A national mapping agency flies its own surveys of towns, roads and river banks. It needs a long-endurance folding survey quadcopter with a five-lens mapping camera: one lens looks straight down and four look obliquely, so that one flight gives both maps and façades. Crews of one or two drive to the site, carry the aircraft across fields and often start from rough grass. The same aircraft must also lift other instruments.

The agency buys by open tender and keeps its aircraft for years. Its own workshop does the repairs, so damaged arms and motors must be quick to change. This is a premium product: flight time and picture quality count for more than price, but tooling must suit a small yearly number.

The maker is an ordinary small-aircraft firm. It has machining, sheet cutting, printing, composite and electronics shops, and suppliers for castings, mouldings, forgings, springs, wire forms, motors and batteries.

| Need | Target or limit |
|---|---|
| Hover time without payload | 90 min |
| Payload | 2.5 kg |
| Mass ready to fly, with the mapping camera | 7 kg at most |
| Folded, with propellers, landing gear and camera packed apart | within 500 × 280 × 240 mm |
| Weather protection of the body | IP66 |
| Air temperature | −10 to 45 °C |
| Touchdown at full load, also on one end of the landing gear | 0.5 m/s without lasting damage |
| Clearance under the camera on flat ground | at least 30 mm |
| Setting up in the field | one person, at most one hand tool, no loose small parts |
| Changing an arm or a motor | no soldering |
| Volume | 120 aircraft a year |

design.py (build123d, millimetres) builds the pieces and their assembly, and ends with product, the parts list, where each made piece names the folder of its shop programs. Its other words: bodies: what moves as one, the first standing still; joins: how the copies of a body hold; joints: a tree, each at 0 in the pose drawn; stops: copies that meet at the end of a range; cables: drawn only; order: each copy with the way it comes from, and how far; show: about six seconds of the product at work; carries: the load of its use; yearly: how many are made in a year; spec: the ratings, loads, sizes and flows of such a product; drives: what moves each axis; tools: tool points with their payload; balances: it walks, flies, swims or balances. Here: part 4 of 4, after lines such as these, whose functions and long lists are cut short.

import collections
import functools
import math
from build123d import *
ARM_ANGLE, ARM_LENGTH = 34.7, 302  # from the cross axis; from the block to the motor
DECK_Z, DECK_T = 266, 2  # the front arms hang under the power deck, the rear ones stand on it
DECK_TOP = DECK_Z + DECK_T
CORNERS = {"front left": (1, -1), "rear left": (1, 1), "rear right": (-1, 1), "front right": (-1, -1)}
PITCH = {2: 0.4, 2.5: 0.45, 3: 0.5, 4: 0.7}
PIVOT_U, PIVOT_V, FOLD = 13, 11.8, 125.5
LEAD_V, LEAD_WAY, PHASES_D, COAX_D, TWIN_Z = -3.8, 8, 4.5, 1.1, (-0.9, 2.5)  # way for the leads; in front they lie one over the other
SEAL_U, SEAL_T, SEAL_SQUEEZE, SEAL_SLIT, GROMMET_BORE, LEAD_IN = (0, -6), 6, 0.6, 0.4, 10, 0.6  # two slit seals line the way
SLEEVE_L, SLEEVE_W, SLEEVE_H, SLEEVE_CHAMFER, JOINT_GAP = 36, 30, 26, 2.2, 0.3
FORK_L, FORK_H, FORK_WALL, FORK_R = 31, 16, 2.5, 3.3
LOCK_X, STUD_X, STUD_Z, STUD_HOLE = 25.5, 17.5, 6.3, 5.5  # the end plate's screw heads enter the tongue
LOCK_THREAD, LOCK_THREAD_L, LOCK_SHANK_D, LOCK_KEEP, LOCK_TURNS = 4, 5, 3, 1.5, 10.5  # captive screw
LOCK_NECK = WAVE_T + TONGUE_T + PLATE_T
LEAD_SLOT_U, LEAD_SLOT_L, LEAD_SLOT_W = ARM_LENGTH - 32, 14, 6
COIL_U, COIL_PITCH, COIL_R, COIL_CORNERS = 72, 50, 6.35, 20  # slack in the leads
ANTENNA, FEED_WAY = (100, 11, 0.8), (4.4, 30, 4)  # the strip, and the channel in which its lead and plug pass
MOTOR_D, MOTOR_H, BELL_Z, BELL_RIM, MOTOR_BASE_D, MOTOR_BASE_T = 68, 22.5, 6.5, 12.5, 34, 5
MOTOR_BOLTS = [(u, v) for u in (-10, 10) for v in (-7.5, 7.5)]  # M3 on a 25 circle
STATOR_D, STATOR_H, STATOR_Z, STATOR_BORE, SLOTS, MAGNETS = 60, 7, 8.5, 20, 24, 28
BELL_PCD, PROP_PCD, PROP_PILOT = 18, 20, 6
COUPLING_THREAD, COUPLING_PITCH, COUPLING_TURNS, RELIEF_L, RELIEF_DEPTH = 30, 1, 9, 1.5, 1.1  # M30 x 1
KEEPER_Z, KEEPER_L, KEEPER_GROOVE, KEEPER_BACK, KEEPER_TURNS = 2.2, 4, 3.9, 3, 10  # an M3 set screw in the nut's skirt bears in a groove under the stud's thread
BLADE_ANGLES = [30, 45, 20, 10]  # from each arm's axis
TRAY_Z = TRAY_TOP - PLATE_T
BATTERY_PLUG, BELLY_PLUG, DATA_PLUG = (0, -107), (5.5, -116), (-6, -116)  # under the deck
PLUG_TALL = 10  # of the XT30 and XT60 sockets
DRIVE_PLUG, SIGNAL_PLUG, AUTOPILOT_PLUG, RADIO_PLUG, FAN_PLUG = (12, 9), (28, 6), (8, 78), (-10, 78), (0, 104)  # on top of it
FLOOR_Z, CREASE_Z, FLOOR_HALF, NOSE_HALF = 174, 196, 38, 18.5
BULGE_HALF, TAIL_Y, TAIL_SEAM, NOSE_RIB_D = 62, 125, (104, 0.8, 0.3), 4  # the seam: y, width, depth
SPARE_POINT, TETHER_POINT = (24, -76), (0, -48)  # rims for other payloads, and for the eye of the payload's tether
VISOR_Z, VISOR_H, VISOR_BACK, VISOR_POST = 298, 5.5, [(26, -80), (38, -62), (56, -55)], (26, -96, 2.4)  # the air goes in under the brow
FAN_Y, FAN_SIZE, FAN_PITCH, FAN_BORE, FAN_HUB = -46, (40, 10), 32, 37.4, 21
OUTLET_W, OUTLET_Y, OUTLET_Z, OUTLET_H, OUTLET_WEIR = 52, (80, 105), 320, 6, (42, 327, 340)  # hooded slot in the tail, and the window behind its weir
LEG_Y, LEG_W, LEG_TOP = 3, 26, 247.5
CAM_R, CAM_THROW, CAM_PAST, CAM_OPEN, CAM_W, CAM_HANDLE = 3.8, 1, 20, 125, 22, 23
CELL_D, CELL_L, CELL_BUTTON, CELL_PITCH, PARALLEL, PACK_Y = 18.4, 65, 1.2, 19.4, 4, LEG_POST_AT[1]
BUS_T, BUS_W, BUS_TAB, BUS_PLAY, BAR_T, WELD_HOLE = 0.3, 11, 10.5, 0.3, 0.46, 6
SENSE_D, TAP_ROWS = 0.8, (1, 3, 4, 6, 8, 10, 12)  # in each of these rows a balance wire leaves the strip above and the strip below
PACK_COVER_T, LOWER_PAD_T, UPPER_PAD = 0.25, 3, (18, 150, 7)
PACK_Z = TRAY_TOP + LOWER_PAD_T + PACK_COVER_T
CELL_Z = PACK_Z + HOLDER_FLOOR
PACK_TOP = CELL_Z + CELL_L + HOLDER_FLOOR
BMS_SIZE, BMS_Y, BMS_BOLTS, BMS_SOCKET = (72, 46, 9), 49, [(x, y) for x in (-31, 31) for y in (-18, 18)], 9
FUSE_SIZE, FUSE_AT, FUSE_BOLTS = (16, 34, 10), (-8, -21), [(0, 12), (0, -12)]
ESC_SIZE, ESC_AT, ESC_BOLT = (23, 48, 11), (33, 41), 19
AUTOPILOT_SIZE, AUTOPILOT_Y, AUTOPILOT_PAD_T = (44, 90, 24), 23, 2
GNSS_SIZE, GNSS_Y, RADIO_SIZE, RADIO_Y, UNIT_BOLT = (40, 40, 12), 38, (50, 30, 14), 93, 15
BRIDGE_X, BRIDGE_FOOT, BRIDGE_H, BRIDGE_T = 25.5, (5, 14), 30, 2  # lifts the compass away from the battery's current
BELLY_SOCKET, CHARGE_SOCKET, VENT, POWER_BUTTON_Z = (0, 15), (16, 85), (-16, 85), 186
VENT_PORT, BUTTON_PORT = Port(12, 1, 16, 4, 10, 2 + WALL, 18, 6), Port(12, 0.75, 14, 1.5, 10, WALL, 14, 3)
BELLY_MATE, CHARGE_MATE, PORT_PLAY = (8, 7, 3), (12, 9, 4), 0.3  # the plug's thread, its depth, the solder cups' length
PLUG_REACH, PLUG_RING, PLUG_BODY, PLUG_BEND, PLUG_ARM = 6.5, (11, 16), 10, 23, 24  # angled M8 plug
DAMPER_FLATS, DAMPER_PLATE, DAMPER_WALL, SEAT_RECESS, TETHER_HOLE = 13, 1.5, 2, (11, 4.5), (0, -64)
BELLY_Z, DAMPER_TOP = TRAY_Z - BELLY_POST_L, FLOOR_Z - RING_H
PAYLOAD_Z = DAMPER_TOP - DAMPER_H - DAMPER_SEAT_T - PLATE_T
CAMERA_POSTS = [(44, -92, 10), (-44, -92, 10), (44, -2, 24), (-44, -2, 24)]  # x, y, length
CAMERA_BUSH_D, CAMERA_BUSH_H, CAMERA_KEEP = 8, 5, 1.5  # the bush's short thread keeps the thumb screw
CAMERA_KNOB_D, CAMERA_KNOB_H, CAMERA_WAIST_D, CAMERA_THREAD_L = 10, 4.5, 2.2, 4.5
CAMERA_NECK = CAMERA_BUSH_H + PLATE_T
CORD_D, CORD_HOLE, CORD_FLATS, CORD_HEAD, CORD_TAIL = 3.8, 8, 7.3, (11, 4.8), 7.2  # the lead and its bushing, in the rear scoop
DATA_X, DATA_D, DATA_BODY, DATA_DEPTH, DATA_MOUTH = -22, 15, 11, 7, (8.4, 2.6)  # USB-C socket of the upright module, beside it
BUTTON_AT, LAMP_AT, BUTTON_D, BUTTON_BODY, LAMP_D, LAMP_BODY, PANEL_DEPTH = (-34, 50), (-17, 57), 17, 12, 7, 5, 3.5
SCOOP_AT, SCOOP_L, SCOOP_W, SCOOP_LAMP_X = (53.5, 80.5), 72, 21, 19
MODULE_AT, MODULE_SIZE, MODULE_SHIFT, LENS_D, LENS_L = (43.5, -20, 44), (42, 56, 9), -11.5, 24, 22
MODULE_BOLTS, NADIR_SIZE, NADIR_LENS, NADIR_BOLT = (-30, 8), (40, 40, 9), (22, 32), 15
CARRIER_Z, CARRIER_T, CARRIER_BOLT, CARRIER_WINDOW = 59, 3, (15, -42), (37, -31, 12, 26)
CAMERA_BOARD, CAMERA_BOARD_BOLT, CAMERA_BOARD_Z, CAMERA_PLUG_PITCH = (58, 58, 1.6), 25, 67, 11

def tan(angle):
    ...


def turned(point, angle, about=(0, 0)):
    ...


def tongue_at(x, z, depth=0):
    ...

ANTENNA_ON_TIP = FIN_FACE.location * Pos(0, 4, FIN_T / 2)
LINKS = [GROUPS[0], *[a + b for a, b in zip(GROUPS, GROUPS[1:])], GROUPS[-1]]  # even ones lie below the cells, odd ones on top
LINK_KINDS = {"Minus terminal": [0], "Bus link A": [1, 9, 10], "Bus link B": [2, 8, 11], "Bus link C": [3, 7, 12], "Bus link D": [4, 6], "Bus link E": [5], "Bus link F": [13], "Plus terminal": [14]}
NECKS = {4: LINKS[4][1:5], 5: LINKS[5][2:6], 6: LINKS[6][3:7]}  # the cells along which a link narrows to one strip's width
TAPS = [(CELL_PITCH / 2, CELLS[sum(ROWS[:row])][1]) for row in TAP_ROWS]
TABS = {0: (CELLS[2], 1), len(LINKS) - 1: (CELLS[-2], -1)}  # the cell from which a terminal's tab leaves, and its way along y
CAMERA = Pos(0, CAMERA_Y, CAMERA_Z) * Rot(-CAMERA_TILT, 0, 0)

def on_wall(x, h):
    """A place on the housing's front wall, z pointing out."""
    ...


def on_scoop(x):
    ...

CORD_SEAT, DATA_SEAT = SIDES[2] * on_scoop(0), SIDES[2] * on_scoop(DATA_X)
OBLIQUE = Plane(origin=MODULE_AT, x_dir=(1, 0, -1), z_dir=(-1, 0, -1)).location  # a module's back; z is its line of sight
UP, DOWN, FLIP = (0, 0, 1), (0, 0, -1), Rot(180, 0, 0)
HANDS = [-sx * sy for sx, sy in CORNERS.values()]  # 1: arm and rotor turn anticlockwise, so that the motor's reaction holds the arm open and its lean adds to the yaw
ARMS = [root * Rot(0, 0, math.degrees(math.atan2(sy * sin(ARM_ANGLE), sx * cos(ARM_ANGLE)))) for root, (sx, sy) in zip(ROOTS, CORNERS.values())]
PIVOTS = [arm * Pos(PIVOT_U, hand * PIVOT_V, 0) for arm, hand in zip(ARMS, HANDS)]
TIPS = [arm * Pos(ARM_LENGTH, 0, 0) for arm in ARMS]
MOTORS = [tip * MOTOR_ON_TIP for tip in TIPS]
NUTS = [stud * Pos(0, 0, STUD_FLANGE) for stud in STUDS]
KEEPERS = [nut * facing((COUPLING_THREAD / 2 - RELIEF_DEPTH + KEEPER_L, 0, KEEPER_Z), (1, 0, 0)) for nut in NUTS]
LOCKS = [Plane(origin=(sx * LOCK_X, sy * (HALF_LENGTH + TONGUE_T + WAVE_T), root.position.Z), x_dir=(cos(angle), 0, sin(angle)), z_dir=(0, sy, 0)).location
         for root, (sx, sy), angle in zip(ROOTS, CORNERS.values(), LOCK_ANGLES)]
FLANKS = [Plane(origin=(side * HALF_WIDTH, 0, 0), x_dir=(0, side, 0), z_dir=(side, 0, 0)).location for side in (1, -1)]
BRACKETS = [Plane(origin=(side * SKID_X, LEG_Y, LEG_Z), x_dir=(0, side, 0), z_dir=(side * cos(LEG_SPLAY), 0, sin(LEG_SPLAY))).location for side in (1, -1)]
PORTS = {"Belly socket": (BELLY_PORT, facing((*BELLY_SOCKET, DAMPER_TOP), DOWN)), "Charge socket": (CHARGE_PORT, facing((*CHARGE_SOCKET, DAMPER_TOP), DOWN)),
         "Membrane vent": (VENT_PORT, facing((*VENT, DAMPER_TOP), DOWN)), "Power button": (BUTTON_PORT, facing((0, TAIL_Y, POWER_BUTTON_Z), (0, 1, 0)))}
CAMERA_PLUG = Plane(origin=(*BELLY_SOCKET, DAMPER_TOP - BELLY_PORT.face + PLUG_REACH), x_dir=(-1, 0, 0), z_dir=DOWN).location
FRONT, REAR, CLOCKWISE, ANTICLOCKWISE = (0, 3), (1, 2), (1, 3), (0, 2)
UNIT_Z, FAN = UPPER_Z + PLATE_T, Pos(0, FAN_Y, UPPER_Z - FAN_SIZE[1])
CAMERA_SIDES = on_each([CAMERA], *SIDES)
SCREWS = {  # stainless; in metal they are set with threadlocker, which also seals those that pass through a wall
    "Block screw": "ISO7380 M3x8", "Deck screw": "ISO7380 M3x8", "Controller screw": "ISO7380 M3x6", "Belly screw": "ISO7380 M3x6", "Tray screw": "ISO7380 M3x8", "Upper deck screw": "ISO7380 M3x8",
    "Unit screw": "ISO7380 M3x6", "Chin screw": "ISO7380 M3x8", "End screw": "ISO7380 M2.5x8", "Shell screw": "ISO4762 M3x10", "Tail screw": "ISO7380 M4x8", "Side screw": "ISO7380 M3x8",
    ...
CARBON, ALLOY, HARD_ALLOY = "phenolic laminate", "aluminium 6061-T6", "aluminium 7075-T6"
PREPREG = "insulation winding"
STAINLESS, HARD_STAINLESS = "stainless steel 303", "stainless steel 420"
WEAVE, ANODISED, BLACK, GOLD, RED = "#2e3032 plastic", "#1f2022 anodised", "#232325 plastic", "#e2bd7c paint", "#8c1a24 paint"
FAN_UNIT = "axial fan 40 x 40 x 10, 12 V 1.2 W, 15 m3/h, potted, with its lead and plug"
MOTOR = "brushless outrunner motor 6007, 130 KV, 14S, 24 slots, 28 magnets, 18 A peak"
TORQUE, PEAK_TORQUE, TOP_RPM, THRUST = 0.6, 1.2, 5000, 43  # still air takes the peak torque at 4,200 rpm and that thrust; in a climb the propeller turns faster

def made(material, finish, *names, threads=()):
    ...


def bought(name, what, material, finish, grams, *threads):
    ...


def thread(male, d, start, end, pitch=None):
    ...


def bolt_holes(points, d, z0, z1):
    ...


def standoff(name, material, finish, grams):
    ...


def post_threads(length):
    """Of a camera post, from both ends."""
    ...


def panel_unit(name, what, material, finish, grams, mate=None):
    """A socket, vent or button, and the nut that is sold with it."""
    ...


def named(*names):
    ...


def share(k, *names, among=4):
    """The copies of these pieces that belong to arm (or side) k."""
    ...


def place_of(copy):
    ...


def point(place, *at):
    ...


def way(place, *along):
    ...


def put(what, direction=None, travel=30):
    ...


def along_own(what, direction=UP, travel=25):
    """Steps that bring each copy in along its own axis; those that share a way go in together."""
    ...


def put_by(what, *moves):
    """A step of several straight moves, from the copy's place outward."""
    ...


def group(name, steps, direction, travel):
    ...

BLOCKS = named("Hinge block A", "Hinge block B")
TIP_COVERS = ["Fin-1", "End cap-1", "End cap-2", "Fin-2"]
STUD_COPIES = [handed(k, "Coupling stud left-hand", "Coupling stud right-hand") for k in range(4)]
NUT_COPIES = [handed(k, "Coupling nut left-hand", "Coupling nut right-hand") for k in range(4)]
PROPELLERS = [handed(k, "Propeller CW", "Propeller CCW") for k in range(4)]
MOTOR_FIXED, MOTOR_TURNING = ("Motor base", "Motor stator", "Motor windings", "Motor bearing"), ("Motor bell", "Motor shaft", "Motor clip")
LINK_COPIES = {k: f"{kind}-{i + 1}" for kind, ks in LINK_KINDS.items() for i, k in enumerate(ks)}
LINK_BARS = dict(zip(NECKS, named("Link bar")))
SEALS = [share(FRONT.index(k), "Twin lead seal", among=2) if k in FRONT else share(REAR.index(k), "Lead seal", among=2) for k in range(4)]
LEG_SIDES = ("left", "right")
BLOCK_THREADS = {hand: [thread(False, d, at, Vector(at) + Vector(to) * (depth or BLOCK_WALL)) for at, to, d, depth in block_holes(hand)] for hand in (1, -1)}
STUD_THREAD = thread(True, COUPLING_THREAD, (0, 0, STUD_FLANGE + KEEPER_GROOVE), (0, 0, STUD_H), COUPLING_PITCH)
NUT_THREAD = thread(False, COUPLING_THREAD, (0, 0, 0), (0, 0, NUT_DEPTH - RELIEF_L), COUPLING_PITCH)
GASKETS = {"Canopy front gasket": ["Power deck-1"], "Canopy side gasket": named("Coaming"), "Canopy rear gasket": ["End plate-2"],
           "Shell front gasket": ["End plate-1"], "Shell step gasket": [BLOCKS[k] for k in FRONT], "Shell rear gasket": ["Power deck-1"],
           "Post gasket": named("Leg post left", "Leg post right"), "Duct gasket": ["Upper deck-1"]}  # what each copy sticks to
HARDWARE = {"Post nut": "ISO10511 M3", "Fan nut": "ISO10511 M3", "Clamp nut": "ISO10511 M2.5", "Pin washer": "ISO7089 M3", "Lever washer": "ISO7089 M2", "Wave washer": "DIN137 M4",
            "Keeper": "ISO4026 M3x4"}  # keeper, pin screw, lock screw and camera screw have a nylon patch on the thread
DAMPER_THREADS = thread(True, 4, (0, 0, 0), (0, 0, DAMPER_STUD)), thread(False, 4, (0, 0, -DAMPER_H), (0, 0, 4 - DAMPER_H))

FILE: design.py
PIECES = {
    **made("FR4", BLACK, "Power deck"), **made("FR4", "green plastic", "Camera board"),
    **made(HARD_ALLOY, ANODISED, "Hinge block A", threads=BLOCK_THREADS[1]), **made(HARD_ALLOY, ANODISED, "Hinge block B", threads=BLOCK_THREADS[-1]),
    **made(HARD_ALLOY, ANODISED, "Arm root", threads=[thread(False, LOCK_THREAD, tongue_at(LOCK_X, 0), tongue_at(LOCK_X, 0, LOCK_KEEP))]),
    **made(STAINLESS, "stainless steel", "Lock screw", threads=[thread(True, LOCK_THREAD, (0, 0, -LOCK_NECK), (0, 0, -LOCK_NECK - LOCK_THREAD_L))]),
    **made(HARD_STAINLESS, "stainless steel", "Hinge pin"),
    **made(STAINLESS, "stainless steel", "Camera screw", threads=[thread(True, 3, (0, 0, -CAMERA_NECK), (0, 0, -CAMERA_NECK - CAMERA_THREAD_L))]),
    **made(ALLOY, ANODISED, "Camera bush", threads=[thread(False, 3, (0, 0, CAMERA_BUSH_H), (0, 0, CAMERA_BUSH_H - CAMERA_KEEP))]),
    **made(ALLOY, ANODISED, "Short camera post", threads=post_threads(CAMERA_POSTS[0][2])), **made(ALLOY, ANODISED, "Long camera post", threads=post_threads(CAMERA_POSTS[2][2])),
    **made("stainless steel 304", "stainless steel", "Lock lever", "Leg shoe"),
    **made("silicone", "black rubber", "Lead seal", "Twin lead seal", "Root grommet"), **made("rubber EPDM", "black rubber", "Leg pad"),
    **made(PREPREG, WEAVE, "Arm tube"), **made(HARD_ALLOY, "#2e3032 anodised", "Leg"), **made(HARD_ALLOY, ANODISED, "Leg post left", "Leg post right"),
    **made(ALLOY, ANODISED, "Motor saddle", "Clamp cap", "Leg bracket", "Deck cleat", "Deck post", "Belly post", "Propeller cover", "Window ring"),
    **made(ALLOY, "aluminium", "Leg lever", "Damper seat"),
    **made(ALLOY, ANODISED, "Coupling stud left-hand", "Coupling stud right-hand", threads=[STUD_THREAD]),
    **made(ALLOY, "#1d6b55 anodised", "Coupling nut left-hand", threads=[NUT_THREAD]), **made(ALLOY, ANODISED, "Coupling nut right-hand", threads=[NUT_THREAD]),
    **made(CARBON, WEAVE, "Side plate left", "Side plate right", "End plate", "Chin tie", "Upper deck", "Battery tray", "Payload plate"), **made("phenolic laminate", BLACK, "Friction washer"),
    **made("PA12", GOLD, "Canopy"), **made("PA12", RED, "Lower shell"),
    **made("PA12", BLACK, "Fin", "End cap", "Camera housing", "Camera lid", "Camera carrier", "Lower cell holder", "Upper cell holder", "Receiver bridge"),
    **made("ABS", BLACK, "Coaming"), **made("foam", "black rubber", *GASKETS, "Lower pad", "Upper pad", "Autopilot pad", "Inlet filter", "Outlet filter"),
    **made("steel DC01", "nickel", *LINK_KINDS),  # the strip is bought nickel-plated
    **made("copper", "copper", "Minus bar", "Plus bar", "Link bar"), **made("card", "#5d7a68 plastic", "Pack cover"),
    **{name: {"bought": size, "material": "stainless steel", "finish": "blackened steel" if size.startswith("TAPPING") else "stainless steel"} for name, size in (SCREWS | HARDWARE).items()},
    "Shell insert": {"bought": "INSERT M3x3"}, "Canopy insert": {"bought": "INSERT M3x3"},
    **bought("Bracket pin", "hardened dowel pin 3 m6 x 36, martensitic stainless steel, ISO 8734", "stainless steel 420, hardened", "stainless steel", 2),
    **bought("Key pin", "hardened dowel pin 3 m6 x 6, martensitic stainless steel, ISO 8734", "stainless steel 420, hardened", "stainless steel", 0.33),
    **bought("Cell", "lithium-ion cell 18650, 3.6 V 3.5 Ah, 10 A, steel can in a shrink sleeve, with an insulating washer at its plus end", "steel DC01", "#b8323a plastic", 47.5),
    **bought("Hinge bush", "wrapped composite bush 5 x 7 x 5", "mild steel strip with sintered bronze and PTFE lining", "steel", 0.71),
    **standoff("Tray post", "aluminium", "aluminium", 5.3),
    **bought("Motor base", MOTOR, "aluminium", ANODISED, 16, *bolt_holes(MOTOR_BOLTS, 3, 0, MOTOR_BASE_T)),
    **bought("Motor stator", MOTOR, "electrical steel", "blackened steel", 56), **bought("Motor windings", MOTOR, "copper", "copper", 44),
    **bought("Motor bearing", MOTOR, "bearing steel", "steel", 2.7), **bought("Motor shaft", MOTOR, "stainless steel", "steel", 5.3), **bought("Motor clip", MOTOR, "spring steel", "blackened steel", 0.2),
    **bought("Motor bell", MOTOR, "aluminium, steel and neodymium", "#2a2b2e paint", 53, *bolt_holes([turned((BELL_PCD / 2, 0), 90 * k) for k in range(4)], 3, MOTOR_H, MOTOR_H - 4.8)),
    **bought("Propeller CW", "carbon propeller 22 x 8 inch, clockwise", "carbon fibre", WEAVE, 42), **bought("Propeller CCW", "carbon propeller 22 x 8 inch, anticlockwise", "carbon fibre", WEAVE, 42),
    **bought("Speed controller", "brushless speed controller 40 A, 14S, 75 V, potted in a finned case", "aluminium", ANODISED, 30, *bolt_holes([(0, ESC_BOLT), (0, -ESC_BOLT)], 3, 0, 5.5)),
    **bought("Autopilot", "autopilot 5 V 2.5 W with inertial sensors and barometers", "plastic", "#d9731a plastic", 73),
    **bought("Satellite receiver", "GNSS receiver with compass, 5 V 0.5 W", "plastic", "white plastic", 28, *bolt_holes([(UNIT_BOLT, 0), (-UNIT_BOLT, 0)], 3, 0, 5.5)),
    **bought("Radio", "2.4 GHz video and data radio, 12 V 5 W", "aluminium", "aluminium", 38, *bolt_holes([(UNIT_BOLT, 0), (-UNIT_BOLT, 0)], 3, 0, 5.5)),
    **bought("Protection board", "BMS protection and balancing board, 14S, 60 A, switch in the plus and common minus, with 10 A charge port, thermistor and button input", "aluminium", "#27498c plastic", 48, *bolt_holes(BMS_BOLTS, 3, 0, 5.5)),
    **bought("Antenna", "2.4 GHz dipole antenna strip 100 x 11 with coaxial lead", "FR4", BLACK, 2),
    **bought("Fan frame", FAN_UNIT, "pbt", BLACK, 9.9), **bought("Fan rotor", FAN_UNIT, "pbt", BLACK, 6.8),
    **bought("Main fuse", "fuse 60 A 80 V DC in an insulated screw-down holder", "PA6", BLACK, 14, *bolt_holes(FUSE_BOLTS, 3, 0, 5.5)),
    **panel_unit("Belly socket", "circular connector M8 A, 4 pins, panel, front mount, 30 V, 3 A", "brass, nickel plated", "nickel", (6.3, 1), BELLY_MATE),
    **panel_unit("Charge socket", "circular connector M12 A, 4 pins, panel, front mount, 250 V, 4 A", "brass, nickel plated", "nickel", (20.8, 2.8), CHARGE_MATE),
    **panel_unit("Membrane vent", "membrane vent M12 x 1, IP67", "PA6", BLACK, (2, 1)),
    **panel_unit("Power button", "short-body push button M12 x 0.75 with flying leads, momentary, IP67, 36 V 0.1 A", "stainless steel", "stainless steel", (4.5, 1.1)),
    **bought("Socket cap", "screw cap M12 x 1 for a panel socket, IP67", "PA6", BLACK, 1.2, thread(True, CHARGE_MATE[0], (0, 0, 0), (0, 0, -PLUG_REACH), 1)),
    **bought("Camera plug", "moulded angled M8 A plug with a long knurled ring, 4 pins, 30 V, 3 A", "pa66", BLACK, 6, thread(True, BELLY_MATE[0], (0, 0, 0), (0, 0, PLUG_REACH), 1)),
    **bought("Cord bushing", "strain relief bushing, hole 8 x 7.3, round cord 3.8", "PA6", BLACK, 0.54),
    **bought("Damper", "hollow silicone vibration mount 15 x 15 M4, 2 N/mm, stud 10 mm and tapped hole, rated in tension", "silicone rubber on steel plates", "#24463e plastic", 5, *DAMPER_THREADS),
    **bought("Front damper", "hollow silicone vibration mount 15 x 15 M4, 8 N/mm, stud 10 mm and tapped hole, rated in tension", "silicone rubber on steel plates", "black rubber", 5, *DAMPER_THREADS),
    **bought("Data socket", "USB-C panel socket with adhesive flange and ribbon lead, 5 V", "plastic", BLACK, 2),
    **bought("Oblique module", "camera module, 24 MP sensor with 35 mm lens, 5 V 1.5 W", "aluminium", BLACK, 105, *bolt_holes([(0, -y) for y in MODULE_BOLTS], 2, 0, 4.5)),
    **bought("Upright module", "camera module, 24 MP sensor with 25 mm lens, 5 V 1.5 W", "aluminium", BLACK, 95, *bolt_holes([(NADIR_BOLT, 0), (-NADIR_BOLT, 0)], 2, 0, 4.5)),
    **bought("Window glass", "coated window glass 68 x 2", "glass", "clear", 18),
    **bought("Camera button", "flat push button 12 mm with adhesive flange, 12 V 0.05 A", "aluminium", "aluminium", 2.5), **bought("Camera lamp", "LED indicator 5 mm in a bezel, 5 V", "plastic", "white plastic", 0.4),
}

NAMES = list(CORNERS)
STOWED = [(2.5 * hand - angle) % 180 for hand, angle in zip(HANDS, BLADE_ANGLES)]
KEEPERS_BACK = [{f"{name} keeper": 360 * KEEPER_BACK} for name in NAMES]
UNDONE = [{f"{name} lock": 360 * LOCK_TURNS, f"{name} propeller": 360 * COUPLING_TURNS * hand} for name, hand in zip(NAMES, HANDS)]  # what is undone before an arm folds
BODIES = {"frame": [], "fan": ["Fan rotor-1"]}
JOINTS = [{"name": "fan", "type": "hinge", "on": "frame", "moves": "fan", "at": point(FAN, 0, 0, FAN_SIZE[1] / 2), "axis": list(UP)}]
STOPS, DRIVES, JOINS = [], [], []
for k, name in enumerate(NAMES):
    BODIES[f"{name} arm"] = [TIP_COVERS[k], *share(k, "Arm root", "Root grommet", "Hinge pin", "Pin washer", "Pin screw", "Arm tube", "Motor saddle", "Clamp cap", "Clamp nut", "Clamp screw", "Tip screw", "Motor screw", *MOTOR_FIXED)]
    BODIES[f"{name} rotor"] = [STUD_COPIES[k], *share(k, *MOTOR_TURNING, "Stud screw")]
    BODIES[f"{name} propeller"] = [NUT_COPIES[k], PROPELLERS[k], *share(k, "Propeller cover", "Propeller screw")]
    BODIES[f"{name} keeper"] = share(k, "Keeper")
    BODIES[f"{name} lock"] = share(k, "Lock screw", "Wave washer", "Lock lever", "Lever washer", "Lever screw")
    beside = NAMES[k ^ 1]  # the rear arm on each side folds first
    first = KEEPERS_BACK[k] | KEEPERS_BACK[k ^ 1] | UNDONE[k] | UNDONE[k ^ 1] | {f"{name} rotor": STOWED[k]}
    first |= {f"{beside} rotor": STOWED[k ^ 1], f"{beside} fold": FOLD} if k in FRONT else {f"{beside} rotor": STOWED[k ^ 1] - 90 * HANDS[k ^ 1]}
    JOINTS += [
        {"name": f"{name} fold", "type": "hinge", "on": "frame", "moves": f"{name} arm", "at": point(PIVOTS[k], 0, 0, 0), "axis": [0, 0, HANDS[k]], "range": [0, FOLD], "after": first,
         "holds_by": [f"Arm root-{k + 1}", f"Friction washer-{2 * k + 1}"]},  # at any angle; in flight the lock screw also pulls on the tongue, and presses the ears' ends onto the block
        {"name": f"{name} rotor", "type": "hinge", "on": f"{name} arm", "moves": f"{name} rotor", "at": point(MOTORS[k], 0, 0, STATOR_Z), "axis": way(MOTORS[k], *UP)},
        {"name": f"{name} propeller", "type": "screw", "on": f"{name} rotor", "moves": f"{name} propeller", "at": point(NUTS[k], 0, 0, 0), "axis": way(MOTORS[k], *UP), "pitch": HANDS[k] * COUPLING_PITCH,
         "range": sorted([0, UNDONE[k][f"{name} propeller"]]), "after": KEEPERS_BACK[k], "comes_out": True, "holds_by": [f"Keeper-{k + 1}", STUD_COPIES[k]]},
        {"name": f"{name} keeper", "type": "screw", "on": f"{name} propeller", "moves": f"{name} keeper", "at": point(KEEPERS[k], 0, 0, 0), "axis": way(KEEPERS[k], *UP), "pitch": PITCH[3],
         "range": [0, 360 * KEEPER_TURNS], "comes_out": True},
        {"name": f"{name} lock", "type": "screw", "on": "frame", "moves": f"{name} lock", "at": point(LOCKS[k], 0, 0, 0), "axis": way(LOCKS[k], *UP), "pitch": PITCH[LOCK_THREAD], "range": [0, 360 * LOCK_TURNS],
         "comes_out": True}]  # out of the block only: it stays captive in the tongue and swings away with the arm
    STOPS += [{"joint": f"{name} fold", "at": angle, "between": [f"Arm root-{k + 1}", BLOCKS[k]]} for angle in (0, FOLD)]
    DRIVES += [{"joint": f"{name} rotor", "by": share(k, "Motor base", "Motor bell"), "rated": TORQUE, "peak": PEAK_TORQUE, "speed": 6 * TOP_RPM, "brake": False}]
    JOINS += [[part, BLOCKS[k], "press"] for part in [*share(k, "Hinge bush"), *SEALS[k]]] + [[*share(k, "Root grommet", "Arm root"), "press"]]
    JOINS += [[washer, BLOCKS[k], "glue"] for washer in share(k, "Friction washer")]
    JOINS += [[*share(k, "Arm tube", "Arm root"), "glue"], [*share(k, "Motor saddle", "Arm tube"), "clamp"], [*share(k, "Clamp cap", "Arm tube"), "clamp"]]  # toughened epoxy on spigot and shoulder; it, the scrim and the clear coat keep the carbon off the aluminium
for i, k in enumerate(FRONT):
    BODIES[f"{list(CORNERS)[k]} arm"].append(f"Antenna-{i + 1}")
    JOINS.append([f"Antenna-{i + 1}", f"Fin-{i + 1}", "glue"])
for k, side in enumerate(LEG_SIDES):
    lever, leg, bracket, shoe, pad, key_pin, cross_pin, cam_pin = share(k, "Leg lever", "Leg", "Leg bracket", "Leg shoe", "Leg pad", "Key pin", "Bracket pin", among=2)
    BODIES[f"{side} lever"], BODIES[f"{side} leg"] = [lever], [leg]
    JOINTS += [
        {"name": f"{side} leg lever", "type": "hinge", "on": "frame", "moves": f"{side} lever", "at": point(place_of(lever), 0, 0, 0), "axis": way(place_of(lever), -1, 0, 0), "range": [0, CAM_OPEN], "holds_by": [lever, shoe]},
        {"name": f"{side} leg", "type": "slide", "on": "frame", "moves": f"{side} leg", "at": point(BRACKETS[k], 0, LEG_TOP, 0), "axis": way(BRACKETS[k], 0, -1, 0), "range": [0, 25],
         "after": {f"{side} leg lever": CAM_OPEN}, "comes_out": True, "lifted": True, "holds_by": [pad, leg]}]
    STOPS += [{"joint": f"{side} leg lever", "at": 0, "between": [lever, cross_pin]}, {"joint": f"{side} leg", "at": 0, "between": [leg, bracket]}]
    JOINS += [[pad, shoe, "glue"], *[[pin, bracket, "press"] for pin in (key_pin, cross_pin, cam_pin)]]
JOINS += [[cell, LINK_COPIES[i // PARALLEL + end], "weld"] for i, cell in enumerate(named("Cell")) for end in (0, 1)]  # resistance spot welds
JOINS += [[f"{pole} bar-1", f"{pole} terminal-1", "solder"] for pole in ("Minus", "Plus")] + [[bar, LINK_COPIES[k], "solder"] for k, bar in LINK_BARS.items()]
JOINS += [[copy, "Lower shell-1", "press"] for copy in named("Shell insert")] + [[copy, "Canopy-1", "press"] for copy in named("Canopy insert")]  # set with heat, so that their knurls hold
JOINS += [["Cord bushing-1", "Camera lid-1", "snap"], ["Inlet filter-1", "Canopy-1", "press"], ["Pack cover-1", "Lower cell holder-1", "glue"], ["Pack cover-2", "Upper cell holder-1", "glue"], ["Upper pad-1", "Pack cover-2", "glue"]]
JOINS += [[copy, "Camera lid-1" if copy.endswith("5") else "Camera housing-1", "glue"] for copy in named("Camera button", "Camera lamp")]
JOINS += [[a + "-1", b + "-1", "glue"] for a, b in (("Lower pad", "Battery tray"), ("Autopilot pad", "Upper deck"), ("Outlet filter", "Canopy"), ("Data socket", "Camera lid"),
                                                  ("Autopilot", "Autopilot pad"), ("Window ring", "Camera housing"), ("Window glass", "Window ring"))]
JOINS += [[copy, seat, "glue"] for name, seats in GASKETS.items() for copy, seat in zip(named(name), seats)]  # these foams, and the pads, are self-adhesive
JOINS += [[copy, "Payload plate-1", "glue"] for copy in named("Camera bush")]
BEDDED = [*[(part, "Power deck-1") for part in BLOCKS + named("End plate", "Deck cleat", "Coaming")], *[(f"End plate-{1 if k in FRONT else 2}", BLOCKS[k]) for k in range(4)],
          *[(f"Coaming-{side + 1}", part) for side, k in enumerate(REAR) for part in (BLOCKS[k], *share(side, "Deck cleat", among=2))], *[(f"Leg post {side}-1", f"Side plate {side}-1") for side in LEG_SIDES]]
JOINS += [[*pair, "glue"] for pair in BEDDED]  # the frame's fixed seams are bedded in silicone sealant, which parts for a repair; the screws carry the load

ORDER = [
    *put("Power deck-1"), *put([BLOCKS[k] for k in FRONT], DOWN, 40), *put([BLOCKS[k] for k in REAR], UP, 40), *along_own(named("Hinge bush")), *along_own(named("Friction washer")), *along_own(named("Block screw")),
    *put(named("Deck cleat", "Deck post"), UP, 40), *put(named("Speed controller"), UP, 40), *along_own(named("Deck screw", "Controller screw")), *put(named("Tray post"), DOWN, 90), *along_own(named("Post nut")),
    *put(named("Coaming"), UP, 40), *put("Chin tie-1", DOWN, 70), *along_own(named("Chin screw")), *along_own(named("End plate")), *along_own(named("End screw"))]
for k, (name, (_, sy)) in enumerate(CORNERS.items()):  # the arms' leads are drawn in and plugged while the deck is open from all sides; the slit seals then close round them
    outward, upright = way(ARMS[k], 1, 0, 0), way(MOTORS[k], *UP)
    motor = [*put(share(k, "Motor saddle")), *along_own(share(k, "Clamp nut")), *put(share(k, *MOTOR_FIXED, *MOTOR_TURNING), upright), *along_own(share(k, "Motor screw"), travel=35)]
    cover = [*put(TIP_COVERS[k]), *along_own([f"Antenna-{FRONT.index(k) + 1}"], (0, -1, 0), 110)] if k in FRONT else None
    ORDER += group(f"{name} arm", [*put(share(k, "Arm root")), *along_own(share(k, "Root grommet"), DOWN, 40), *put(share(k, "Arm tube"), outward, 45), *group(f"{name} motor", motor, UP, 40),
                                   *put(share(k, "Clamp cap"), DOWN), *along_own(share(k, "Clamp screw")),
                                   *(group(f"{name} fin", cover, outward, 30) if cover else put(TIP_COVERS[k], outward)), *along_own(share(k, "Tip screw"))], (0, sy, 0), 60)
    ORDER += [*put(share(k, "Hinge pin"), DOWN, 36), *along_own(share(k, "Pin washer")), *along_own(share(k, "Pin screw")),
              *[step for seal, u in zip(SEALS[k][::-1], SEAL_U[::-1]) for step in put_by(seal, Vector(outward) * (FORK_L - 3 - u), Vector(way(ARMS[k], 0, HANDS[k], 0)) * SLEEVE_W)],
              *[step for part in ("Wave washer", "Lock screw", "Lock lever", "Lever washer", "Lever screw") for step in along_own(share(k, part))], *put(STUD_COPIES[k], upright), *along_own(share(k, "Stud screw"))]
ORDER += [*put(named("Shell rear gasket"), DOWN, 100), *put(named("Shell step gasket"), DOWN, 90), *put(named("Shell front gasket"), DOWN, 70),
          *put(named("Canopy front gasket", "Canopy rear gasket"), UP, 60), *put(named("Canopy side gasket"), UP, 60)]
for k, side in enumerate(LEG_SIDES):
    outward, off_seat = way(FLANKS[k], *UP), way(BRACKETS[k], *UP)
    clamp = [*put(f"Leg bracket-{k + 1}"), *along_own([f"Key pin-{k + 1}"]), *group(f"{side} shoe", [*put(f"Leg shoe-{k + 1}"), *along_own([f"Leg pad-{k + 1}"], DOWN)], off_seat, 25),
             *along_own([f"Leg lever-{k + 1}"]), *along_own(share(k, "Bracket pin", among=2), travel=45)]
    ORDER += group(f"{side} side", [*put(f"Leg post {side}-1"), *put(f"Post gasket-{k + 1}", outward), *put(f"Side plate {side}-1", outward), *group(f"{side} clamp", clamp, outward, 30),
                                    *along_own(share(k, "Bracket screw", among=2))], DOWN, 125)
    ORDER += along_own(share(k, "Side screw", "Leg post screw", among=2))
BARRED = {side: [step for k, bar in LINK_BARS.items() if k % 2 == top for step in group(f"link {k}", [*put(LINK_COPIES[k]), *put(bar, side)], side, 30)] for top, side in enumerate((DOWN, UP))}
BATTERY = [  # the holders space the cells first; then every strip is laid in its window and welded from outside, the pack turned over for the lower ones
    *put("Lower cell holder-1"), *put(named("Cell"), UP, 80), *put("Upper cell holder-1", UP), *put([copy for k, copy in LINK_COPIES.items() if k % 2 and k not in NECKS], UP), *BARRED[UP], *put("Pack cover-2", UP),
    *put([copy for k, copy in LINK_COPIES.items() if k % 2 == 0 and k not in TABS | NECKS], DOWN), *BARRED[DOWN],
    *[step for pole in ("Minus", "Plus") for step in group(f"{pole.lower()} pole", [*put(f"{pole} terminal-1"), *put(f"{pole} bar-1", DOWN)], DOWN, 30)], *put("Pack cover-1", DOWN), *put("Upper pad-1", UP)]
TRAY = [*put("Battery tray-1"), *put(named("Belly post", "Protection board", "Main fuse"), DOWN), *along_own(named("Belly screw")), *put("Lower pad-1", UP)]
RECEIVER = [*put("Receiver bridge-1"), *put("Satellite receiver-1", UP), *along_own(named("Unit screw")[:2], travel=35)]
AVIONICS = [*put("Upper deck-1"), *put(named("Autopilot pad", "Radio", "Duct gasket"), UP), *put("Autopilot-1", UP), *group("receiver", RECEIVER, UP, 40), *along_own(named("Bridge screw") + named("Unit screw")[2:]),
            *put(named("Fan frame", "Fan rotor"), DOWN), *along_own(named("Fan screw")), *along_own(named("Fan nut"))]
SHELL = [*put("Lower shell-1"), *along_own(named("Shell insert", *PORTS)), *along_own(named("Belly socket nut", "Charge socket nut", "Membrane vent nut", "Power button nut", "Socket cap"))]
CANOPY = [*put("Canopy-1"), *along_own(named("Canopy insert")), *put("Inlet filter-1", DOWN, 70), *put_by("Outlet filter-1", (0, -10, 0), (0, 0, -80))]
CARRIER = [*put("Camera carrier-1"), *along_own(named("Upright module"), travel=60), *along_own(named("Oblique module"), travel=8), *along_own(named("Module screw")), *along_own(named("Camera board")), *along_own(named("Board screw"))]
HOUSING = [  # the crimped contacts of buttons and lamps pass their holes, and are then clicked into the plugs
    *put("Camera housing-1"), *along_own(named("Window ring"), DOWN), *along_own(named("Window glass"), travel=70), *along_own(named("Camera button")[:4] + named("Camera lamp")[:4])]
WHOLE_CAMERA = [*put("Camera lid-1"), *along_own(["Camera button-5", "Camera lamp-5", "Data socket-1"]), *put(named("Short camera post", "Long camera post"), UP),
                *along_own(named("Post screw"), travel=40), *group("camera modules", CARRIER, way(CAMERA, *DOWN), 40), *along_own(named("Carrier screw"), travel=60), *along_own(named("Cord bushing")),
                *group("camera housing", HOUSING, way(CAMERA, *DOWN), 70), *along_own(named("Housing screw"))]
ORDER += [  # covers and camera go on last, and come off with the frame and arms left whole; the shell's leads are plugged while it hangs at the start of its travel
    *group("battery", BATTERY, DOWN, 100), *group("tray", TRAY, DOWN, 30), *along_own(named("Tray screw")), *group("avionics", AVIONICS, UP, 50), *along_own(named("Upper deck screw")),
    *group("shell", SHELL, DOWN, 110), *along_own(named("Shell screw", "Tail screw")), *group("canopy", CANOPY, UP, 90), *along_own(named("Cover screw")),
    *put(named("Damper", "Front damper"), DOWN), *put(named("Damper seat"), DOWN), *group("payload plate", [*put("Payload plate-1"), *put(named("Camera bush"), UP)], DOWN, 30), *along_own(named("Damper screw")),
    *group("camera", WHOLE_CAMERA, DOWN, 30), *along_own(named("Camera screw"), travel=12), *put_by("Camera plug-1", (0, 0, -PLUG_REACH - 2), (0, 50, 0))]
for k, bracket in enumerate(BRACKETS):
    ORDER += put(f"Leg-{k + 1}", way(bracket, 0, -1, 0))
for k, name in enumerate(CORNERS):
    upright = way(MOTORS[k], *UP)
    ORDER += group(f"{name} propeller", [*put(NUT_COPIES[k]), *put(PROPELLERS[k], upright), *put(share(k, "Propeller cover"), upright), *along_own(share(k, "Propeller screw"))], upright, 30)
ORDER += along_own(named("Keeper"))


def cable(d, finish, corners, arm=None, fixed=99):
    """A lead along straight runs, its corners rounded to three diameters. Beyond the first `fixed` corners it lies in the arm."""
    points = [Vector(*p) for p in corners]
    runs = [(b - a).normalized() for a, b in zip(points, points[1:])]
    stations = [(0, points[0], runs[0])]
    for k, (at, before, after) in enumerate(zip(points[1:], runs, runs[1:]), 1):
        reach = 3.1 * d * tan(before.get_angle(after) / 2)
        stations += [(k, at - before * reach, before), (k, at + after * reach, after)] if reach > 0.2 else [(k, at, after)]
    stations.append((len(runs), points[-1], runs[-1]))
    return {"d": d, "finish": finish, "through": [["frame" if k < fixed else arm, [round(v, 2) for v in at], [round(v, 3) for v in run]] for k, at, run in stations]}


def placed(place, *points):
    return [point(place, *p) for p in points]


def coiled(phase):
    """Slack in an arm's tube: the lead is heat-set to a coil beforehand, here of six corners a turn, that can stretch by 28 mm. The fold draws out 19."""
    return [(COIL_U + COIL_PITCH * k / 6, *turned((COIL_R * min(k / 3, 1, (COIL_CORNERS - k) / 3), 0), phase + 60 * k)) for k in range(COIL_CORNERS + 1)]


SLEEVED, RED_WIRE, SIGNAL_WIRE, COAX = "black rubber", "#b01e1e plastic", "white plastic", "#b08d6a plastic"
UNDER_TRAY, ON_FLOOR, UNDER_TAB, ESC_Z = TRAY_Z - 3.6, FLOOR_Z + 7, CELL_Z - BUS_T - BAR_T - 2, DECK_TOP + ESC_SIZE[2] / 2
PILOT_X, PILOT_Z = AUTOPILOT_SIZE[0] / 2 - 2, UNIT_Z + AUTOPILOT_PAD_T + AUTOPILOT_SIZE[2] / 2
RADIO_X, RADIO_Z, GNSS_Z = RADIO_SIZE[0] / 2 - 2, UNIT_Z + RADIO_SIZE[2] / 2, UNIT_Z + BRIDGE_H + GNSS_SIZE[2] / 2
BMS_FRONT, BMS_REAR, BMS_SIDE, BMS_Z = BMS_Y - BMS_SIZE[1] / 2, BMS_Y + BMS_SIZE[1] / 2, (BMS_SIZE[0] / 2 - 2, BMS_Y - BMS_SOCKET), TRAY_Z - BMS_SIZE[2] / 2
TAB_X, FUSE_FRONT, FUSE_REAR, RISER_Y = CELL_PITCH / 2, FUSE_AT[1] - FUSE_SIZE[1] / 2, FUSE_AT[1] + FUSE_SIZE[1] / 2, BATTERY_PLUG[1]


def service_loop(side, rise=0):
    """Lies round the bulge's floor and ends in a plug at the protection board's side; it reaches with the shell 110 mm down."""
    z = ON_FLOOR + rise
    return [(side * 32, 100, z), (side * 32, 116, z), (side * 46, 116, z), (side * 52, 100, z), (side * 52, 60, z), (side * 48, BMS_SIDE[1], BMS_Z - 1 + rise), (side * BMS_SIDE[0], BMS_SIDE[1], BMS_Z - 1 + rise)]


def balance_wire(k):
    """From a nickel tag, spot-welded to link k through the cover's hole, to the protection board. The upper ones go down between two cells of the tail, the lower ones through the tray."""
    tap = (k - 1) // 2
    x, y, off, low = TAPS[tap][0], PACK_Y + TAPS[tap][1], (tap - len(TAPS) // 2) * SENSE_D, TRAY_Z - 0.6
    if k % 2:
        z, lane, cleft, cross, tail = PACK_TOP + PACK_COVER_T + 0.6, CELL_PITCH + off, off - CELL_PITCH, 109 + off, 119.5 + off / 2
        run = [(x, y, CELL_Z + CELL_L + BUS_T), (x + 2, y + 1, z), (lane, y + 7, z), (lane, cross, z), (cleft, cross, z), (cleft, tail, z),
               (cleft, tail, low), (cleft + 6, tail - 6, low), (cleft + 6, BMS_REAR, low)]
    else:
        z, end, drop = PACK_Z - PACK_COVER_T - 0.6, BMS_FRONT if k in TABS else BMS_REAR, -87 if k in TABS else 87
        across = [(x, drop, low)] if abs(y) > abs(drop) else [(x - 2, y + 1, z), (-off, y + 7, z), (-off, drop, z), (-off, drop, low)]
        run = [(x, y, CELL_Z - BUS_T), *across, (across[-1][0], end, low)]
    return cable(SENSE_D, SIGNAL_WIRE, run)

# Rails
#   50.4 V (58.8 V full), 9 to 19 A in hover, 40 A at most: 14S4P pack; plus through the 60 A fuse and the protection board's switch, minus through its shunt, both to the deck's XT60 and planes.
#     The autopilot reads the deck's shunt and holds the sum of the four throttles to 40 A, 10 A a cell; with the pack's sag that is 1.8 kW and 139 N. One motor may still take its peak to steer.
#     The protection board cuts off at 60 A or 2.5 V a cell, and the autopilot lands long before. Its data lead has SDA and SCL only, behind resistors, so nothing bridges fuse or switch.
#     It reads and balances each of the fourteen groups: a 28 AWG wire comes from every link and from the plus terminal, and the minus terminal's runs with the thermistor's. They end in keyed plugs.
#     The power button switches the protection board, and so cuts all drives. The charge socket (two pins a pole, 7 A) has a plus and a minus lead to the board's charge port.
#     Each motor: XT30 on the deck, 40 A speed controller, three 1 mm2 phases in one jacket through block, seals, root and tube; 12.5 A peak from the pack, 16 A in the phases.
#     The phases plug into the controller with 2 mm bullets and the coaxial leads into the radio with U.FL plugs; both pass every hole, so that a motor or an arm is changed without soldering.
#     Each controller's signal comes from the autopilot by way of the deck; it senses the rotor from the windings, so there is no encoder or brake.
#   12 V 1 A for the radio and the fan, 12 V 1 A for the belly socket, 5 V 1 A for the autopilot and its GNSS receiver: fused step-downs on the deck.
#     The fan blows about 8 m3/h through its filters, over the controllers and out at the tail, so that their 30 W and the avionics' warm the air by 11 K. The deck is coated.
#     The autopilot takes the field of the pack's current off the compass's reading, by the shunt.
#   5 V 2 A in the camera: its board's step-down, switched for each of five modules by that module's button; each has its own exposure line and lamp. Trigger and exposure signals share the belly socket.
#     On that board the 12 V lead has a five-way JST GH plug, the modules have four-way GH, and the buttons with their lamps four-way SH, so that none fits another's socket.
CABLES = [
    cable(4, RED_WIRE, [(-TAB_X, -101, UNDER_TAB), (-TAB_X, -95, UNDER_TAB), (-TAB_X, -83, UNDER_TRAY), (-TAB_X, FUSE_FRONT, UNDER_TRAY)]),
    cable(4, RED_WIRE, [(-TAB_X, FUSE_REAR, UNDER_TRAY), (-TAB_X, BMS_FRONT, UNDER_TRAY)]),
    cable(4, SLEEVED, [(TAB_X, 119, UNDER_TAB), (TAB_X, 113, UNDER_TAB - 0.5), (6, 101, UNDER_TRAY), (3, 92, UNDER_TRAY), (3, BMS_REAR, UNDER_TRAY)]),
    *[cable(4, finish, [(lane, BMS_FRONT, UNDER_TRAY), (lane, -76, UNDER_TRAY), (lane - 4.5, RISER_Y, UNDER_TRAY), (pin, RISER_Y, 236), (pin, RISER_Y, DECK_Z - PLUG_TALL)])
      for finish, lane, pin in ((RED_WIRE, 9.5, -3.6), (SLEEVED, 14.5, 3.6))],
    cable(3, SIGNAL_WIRE, [(-TAB_X, 117, UNDER_TAB + 0.2), (-TAB_X, 112, UNDER_TAB + 0.2), (-7, 100, UNDER_TRAY), (-4, 92, UNDER_TRAY), (-4, BMS_REAR, UNDER_TRAY)]),  # the minus terminal's balance wire, and the thermistor
    cable(1.6, RED_WIRE, [(0, TAIL_Y - BUTTON_PORT.tail, POWER_BUTTON_Z), (0, 111, POWER_BUTTON_Z), (0, 100, ON_FLOOR), *service_loop(-1)]),
    *[cable(1.6, finish, [(CHARGE_SOCKET[0] + 2.5, CHARGE_SOCKET[1] + off, TRAY_Z), (24, CHARGE_SOCKET[1] + off, TRAY_Z), (32 + off, 88 + off, ON_FLOOR + 1 + off), *service_loop(1, 1 + off)]) for finish, off in ((RED_WIRE, 1), (SLEEVED, -1))],
    cable(2, SIGNAL_WIRE, [(-18.2, BMS_FRONT, UNDER_TRAY), (-18.2, -72, UNDER_TRAY), (-13, -92, UNDER_TRAY), (-11, -110, UNDER_TRAY + 2), (-9, -110.5, 238), (*DATA_PLUG, 250), (*DATA_PLUG, DECK_Z - 5)]),
    cable(2.4, SLEEVED, [(1, BELLY_SOCKET[1] - 1.7, UNDER_TRAY), (3.5, 0, UNDER_TRAY), (3.5, -30, ON_FLOOR), (3.5, -66, ON_FLOOR), (-14, -66, ON_FLOOR - 3), (-14, -42, ON_FLOOR - 3), (8, -42, ON_FLOOR - 3),  # its loop
                         (8, -80, ON_FLOOR - 3), (1, -94, ON_FLOOR), (0, -110.8, UNDER_TRAY + 1), (0, -110.8, 238), (*BELLY_PLUG, 250), (*BELLY_PLUG, DECK_Z - 5)]),
    cable(2.4, SIGNAL_WIRE, [(*AUTOPILOT_PLUG, DECK_TOP + 4), (*AUTOPILOT_PLUG, 291), (35, AUTOPILOT_Y + 30, 291), (35, AUTOPILOT_Y + 30, PILOT_Z), (PILOT_X, AUTOPILOT_Y + 30, PILOT_Z)]),
    cable(1.6, RED_WIRE, [(*RADIO_PLUG, DECK_TOP + 4), (*RADIO_PLUG, 291), (-33, 62, 291), (-33, 62, RADIO_Z - 1), (-33, RADIO_Y - 6, RADIO_Z - 1), (-RADIO_X, RADIO_Y - 6, RADIO_Z - 1)]),
    cable(1.6, SIGNAL_WIRE, [(-PILOT_X, AUTOPILOT_Y + 30, PILOT_Z), (-34, AUTOPILOT_Y + 30, PILOT_Z), (-34, RADIO_Y - 6, RADIO_Z + 1), (-RADIO_X, RADIO_Y - 6, RADIO_Z + 1)]),
    cable(2, SIGNAL_WIRE, [(GNSS_SIZE[0] / 2 - 2, GNSS_Y, GNSS_Z), (32, GNSS_Y, GNSS_Z), (32, AUTOPILOT_Y, PILOT_Z), (PILOT_X, AUTOPILOT_Y, PILOT_Z)]),
    cable(1.6, RED_WIRE, [(0, FAN_Y + FAN_SIZE[0] / 2, FAN.position.Z + 2), (*FAN_PLUG, FAN.position.Z + 2), (*FAN_PLUG, DECK_TOP + 4)]),
    cable(1.5, "stainless steel", [(-3, TETHER_POINT[1], DAMPER_TOP - 1), (9, TETHER_POINT[1], DAMPER_TOP - 1), (9, -58, 160), (*TETHER_HOLE, 158), (*TETHER_HOLE, PAYLOAD_Z - 3)])]  # the payload's slack tether, with a crimped stop at each end
for k, (name, (sx, sy)) in enumerate(CORNERS.items()):
    v = HANDS[k] * LEAD_V
    near, far, top = ESC_AT[1] - ESC_SIZE[1] / 2, ESC_AT[1] + ESC_SIZE[1] / 2, DECK_TOP + ESC_SIZE[2]
    runs = [(2, RED_WIRE, [(DRIVE_PLUG[0], DRIVE_PLUG[1] + 2.5, DECK_TOP + PLUG_TALL), (DRIVE_PLUG[0], DRIVE_PLUG[1] + 2.5, 290), (26.2, near + 7, 290), (26.2, near + 7, top)]),
            (2, SLEEVED, [(DRIVE_PLUG[0], DRIVE_PLUG[1] - 2.5, DECK_TOP + PLUG_TALL), (DRIVE_PLUG[0], DRIVE_PLUG[1] - 2.5, 290), (29.6, near + 3, 290), (29.6, near + 3, top)]),
            (1.2, SIGNAL_WIRE, [(*SIGNAL_PLUG, DECK_TOP + 4), (*SIGNAL_PLUG, top - 2.8), (ESC_AT[0], near, top - 2.8)])]
    CABLES += [cable(d, finish, [(sx * x, sy * y, z) for x, y, z in run]) for d, finish, run in runs]
    inboard = [(ESC_AT[0] - 6, far, ESC_Z), (22, 85, ESC_Z)] if k in FRONT else [(ESC_AT[0] - 6, far, ESC_Z), (ESC_AT[0] - 8, far + 10, ESC_Z)]
    low, high = TWIN_Z if k in FRONT else (0, 0)
    phases = placed(ARMS[k], (-23, v, low), (0, v, low), (45, 0, low), *coiled(0), (LEAD_SLOT_U - 8, 0, -4))
    CABLES.append(cable(PHASES_D, SLEEVED, [*[(sx * x, sy * y, z) for x, y, z in inboard], *phases, *placed(MOTORS[k], (-20.5, 0, 3), (-13.5, 0, 3))], f"{name} arm", 4))
    if k in FRONT:
        inboard = [(RADIO_X, RADIO_Y + 6, RADIO_Z), (39, RADIO_Y + 6, RADIO_Z), (39, 66, RADIO_Z), (39, 64, 284), (35, 0, 284), (25.5, -80, 284), (25.5, -93, DECK_Z)]
        along = placed(ARMS[k], (-19, v, high), (-1, v, high), (0, v, high), (45, 0, high), (65, 4.5, 1), *coiled(180)[2:-2], (ARM_LENGTH - 50, -4.5, 0), (ARM_LENGTH - 20, -4.5, 0), (ARM_LENGTH, 0, 2.6), (ARM_LENGTH + 30, 0, 2.6))
        along += placed(TIPS[k] * ANTENNA_ON_TIP, (0, 10, ANTENNA[2] + COAX_D), (0, 4, ANTENNA[2] + COAX_D / 2))
        CABLES.append(cable(COAX_D, COAX, [*[(sx * x, y, z) for x, y, z in inboard], *along], f"{name} arm", 10))
EDGE, PLUG_H = CAMERA_BOARD[0] / 2 - 1, CAMERA_BOARD_Z + CAMERA_BOARD[2] + 2.2
CORD_OUT, CORD_TURN = point(CAMERA_PLUG, PLUG_ARM - 2, 0, PLUG_BEND), point(CAMERA * CORD_SEAT, 0, 0, 44)
CABLES.append(cable(CORD_D, SLEEVED, [CORD_OUT, (-40, *CORD_OUT[1:]), (-40, *CORD_TURN[1:]), CORD_TURN, *placed(CAMERA, (0, SCOOP_AT[0] - SCOOP_AT[1] + PLUG_H, PLUG_H), (0, EDGE, PLUG_H))]))
for place in CAMERA_SIDES:
    module = point(OBLIQUE, 0, -MODULE_SHIFT - MODULE_SIZE[1] / 2, MODULE_SIZE[2] / 2)
    button, lamp = placed(on_wall(*BUTTON_AT), (0, 0, -PANEL_DEPTH), (0, 0, -10)), placed(on_wall(*LAMP_AT), (0, 0, -PANEL_DEPTH), (0, 0, -8))
    for finish, off in ((RED_WIRE, 1), (SLEEVED, -1)):  # supply and shutter; return and exposure signal
        x, y = module[0] + off, CAMERA_PLUG_PITCH + off
        CABLES.append(cable(1.4, finish, placed(place, (x, *module[1:]), (x, 3 + off, module[2]), (x, 3 + off, PLUG_H), (x - 7, y, PLUG_H), (EDGE, y, PLUG_H))))
    for finish, start, far, off in ((SLEEVED, button, (20, -57, 64), -1.3), (RED_WIRE, lamp, (26, -59, 67), 1.3)):  # their loops reach with the housing 70 mm down
        x = off - CAMERA_PLUG_PITCH
        CABLES.append(cable(1.2, finish, placed(place, *start, (*far[:2], start[1][2]), far, (x, -47 - off, far[2]), (x, -39, PLUG_H), (x, -EDGE, PLUG_H))))
UNDER_BOARD = CARRIER_Z + CARRIER_T + 1.6
CABLES += [*[cable(1, finish, placed(CAMERA, (4, 8 + y, CARRIER_Z), (4, 8 + y, UNDER_BOARD), (36, y, UNDER_BOARD), (36, y, PLUG_H), (EDGE, y, PLUG_H))) for finish, y in ((RED_WIRE, 1), (SLEEVED, -1))],
           cable(1.2, SLEEVED, placed(CAMERA, *placed(on_scoop(0), (0, 0, -PANEL_DEPTH), (0, 0, -9)), (-22, -44, 78), (-22, -34, 80), (-1.3, -41, PLUG_H + 2), (-1.3, -33, PLUG_H), (-1.3, -EDGE, PLUG_H))),
           cable(1.2, RED_WIRE, placed(CAMERA, *placed(on_scoop(SCOOP_LAMP_X), (0, 0, -PANEL_DEPTH), (0, 0, -7.3)), (9, -48, PLUG_H), (1.3, -38, PLUG_H), (1.3, -EDGE, PLUG_H))),
           cable(1, SLEEVED, placed(CAMERA, (14, 18, 54.5), (14, 23, 54.5), (-2, 23, 54.5), (-2, 33, 54.5), (-2, 33, 64), (22, 34, 64), *placed(DATA_SEAT, (0, 0, -12), (0, 0, -DATA_DEPTH))))]  # ribbon from the upright module's port
CABLES += [balance_wire(k) for k in range(1, len(LINKS))]

LANDED = [STOWED[k] + HANDS[k] * (1440 - 90 * (k in FRONT)) for k in range(4)]
SHOW = [{"move": {f"{name} rotor": turn for name, turn in zip(NAMES, LANDED)}, "seconds": 3.3, "steady": True},
        {"move": {joint: turns for back in KEEPERS_BACK for joint, turns in back.items()}, "seconds": 0.2},
        {"move": {joint: turns for undone in UNDONE for joint, turns in undone.items()}, "seconds": 0.7},
        {"move": {f"{NAMES[k]} fold": FOLD for k in REAR}, "seconds": 1.1},
        {"move": {f"{NAMES[k]} rotor": LANDED[k] + 90 * HANDS[k] for k in FRONT}, "seconds": 0.3},
        {"move": {f"{NAMES[k]} fold": FOLD for k in FRONT}, "seconds": 1.1}]
product = {
    "name": "Long-endurance folding survey quadcopter",
    "yearly": 120,
    "pieces": PIECES,
    "bodies": BODIES,
    "joins": JOINS,
    "joints": JOINTS,
    "stops": STOPS,
    "drives": DRIVES,
    "tools": [{"on": "Payload plate-1", "at": [*point(CAMERA, 0, 0, MODULE_AT[2])[:2], PAYLOAD_Z], "payload_kg": 2.5}],  # the dampers' 16 N/mm are centred here: the camera sags 0.5 mm and bounces at 22 Hz
    "balances": True,
    "cables": CABLES,
    "order": ORDER,
    "show": SHOW,
    "carries": [{"on": ["Payload plate-1"], "newtons": 25}],
    "spec": {"grams": 6250,
             "volts": 50.4, "watts": 470, "run_hours": 1.5,
             "ip": 66,
             "flows": [{"of": "air", "in": [0, -95, VISOR_Z + VISOR_H / 2], "out": [0, OUTLET_Y[1], OUTLET_Z + OUTLET_H / 2], "bore": 5}],  # cooling, through the two open-cell filters
             "loads": [{"on": base, "newtons": THRUST, "way": way(motor, *UP), "at": point(motor, 0, 0, 0)} for base, motor in zip(named("Motor base"), MOTORS)]},
}
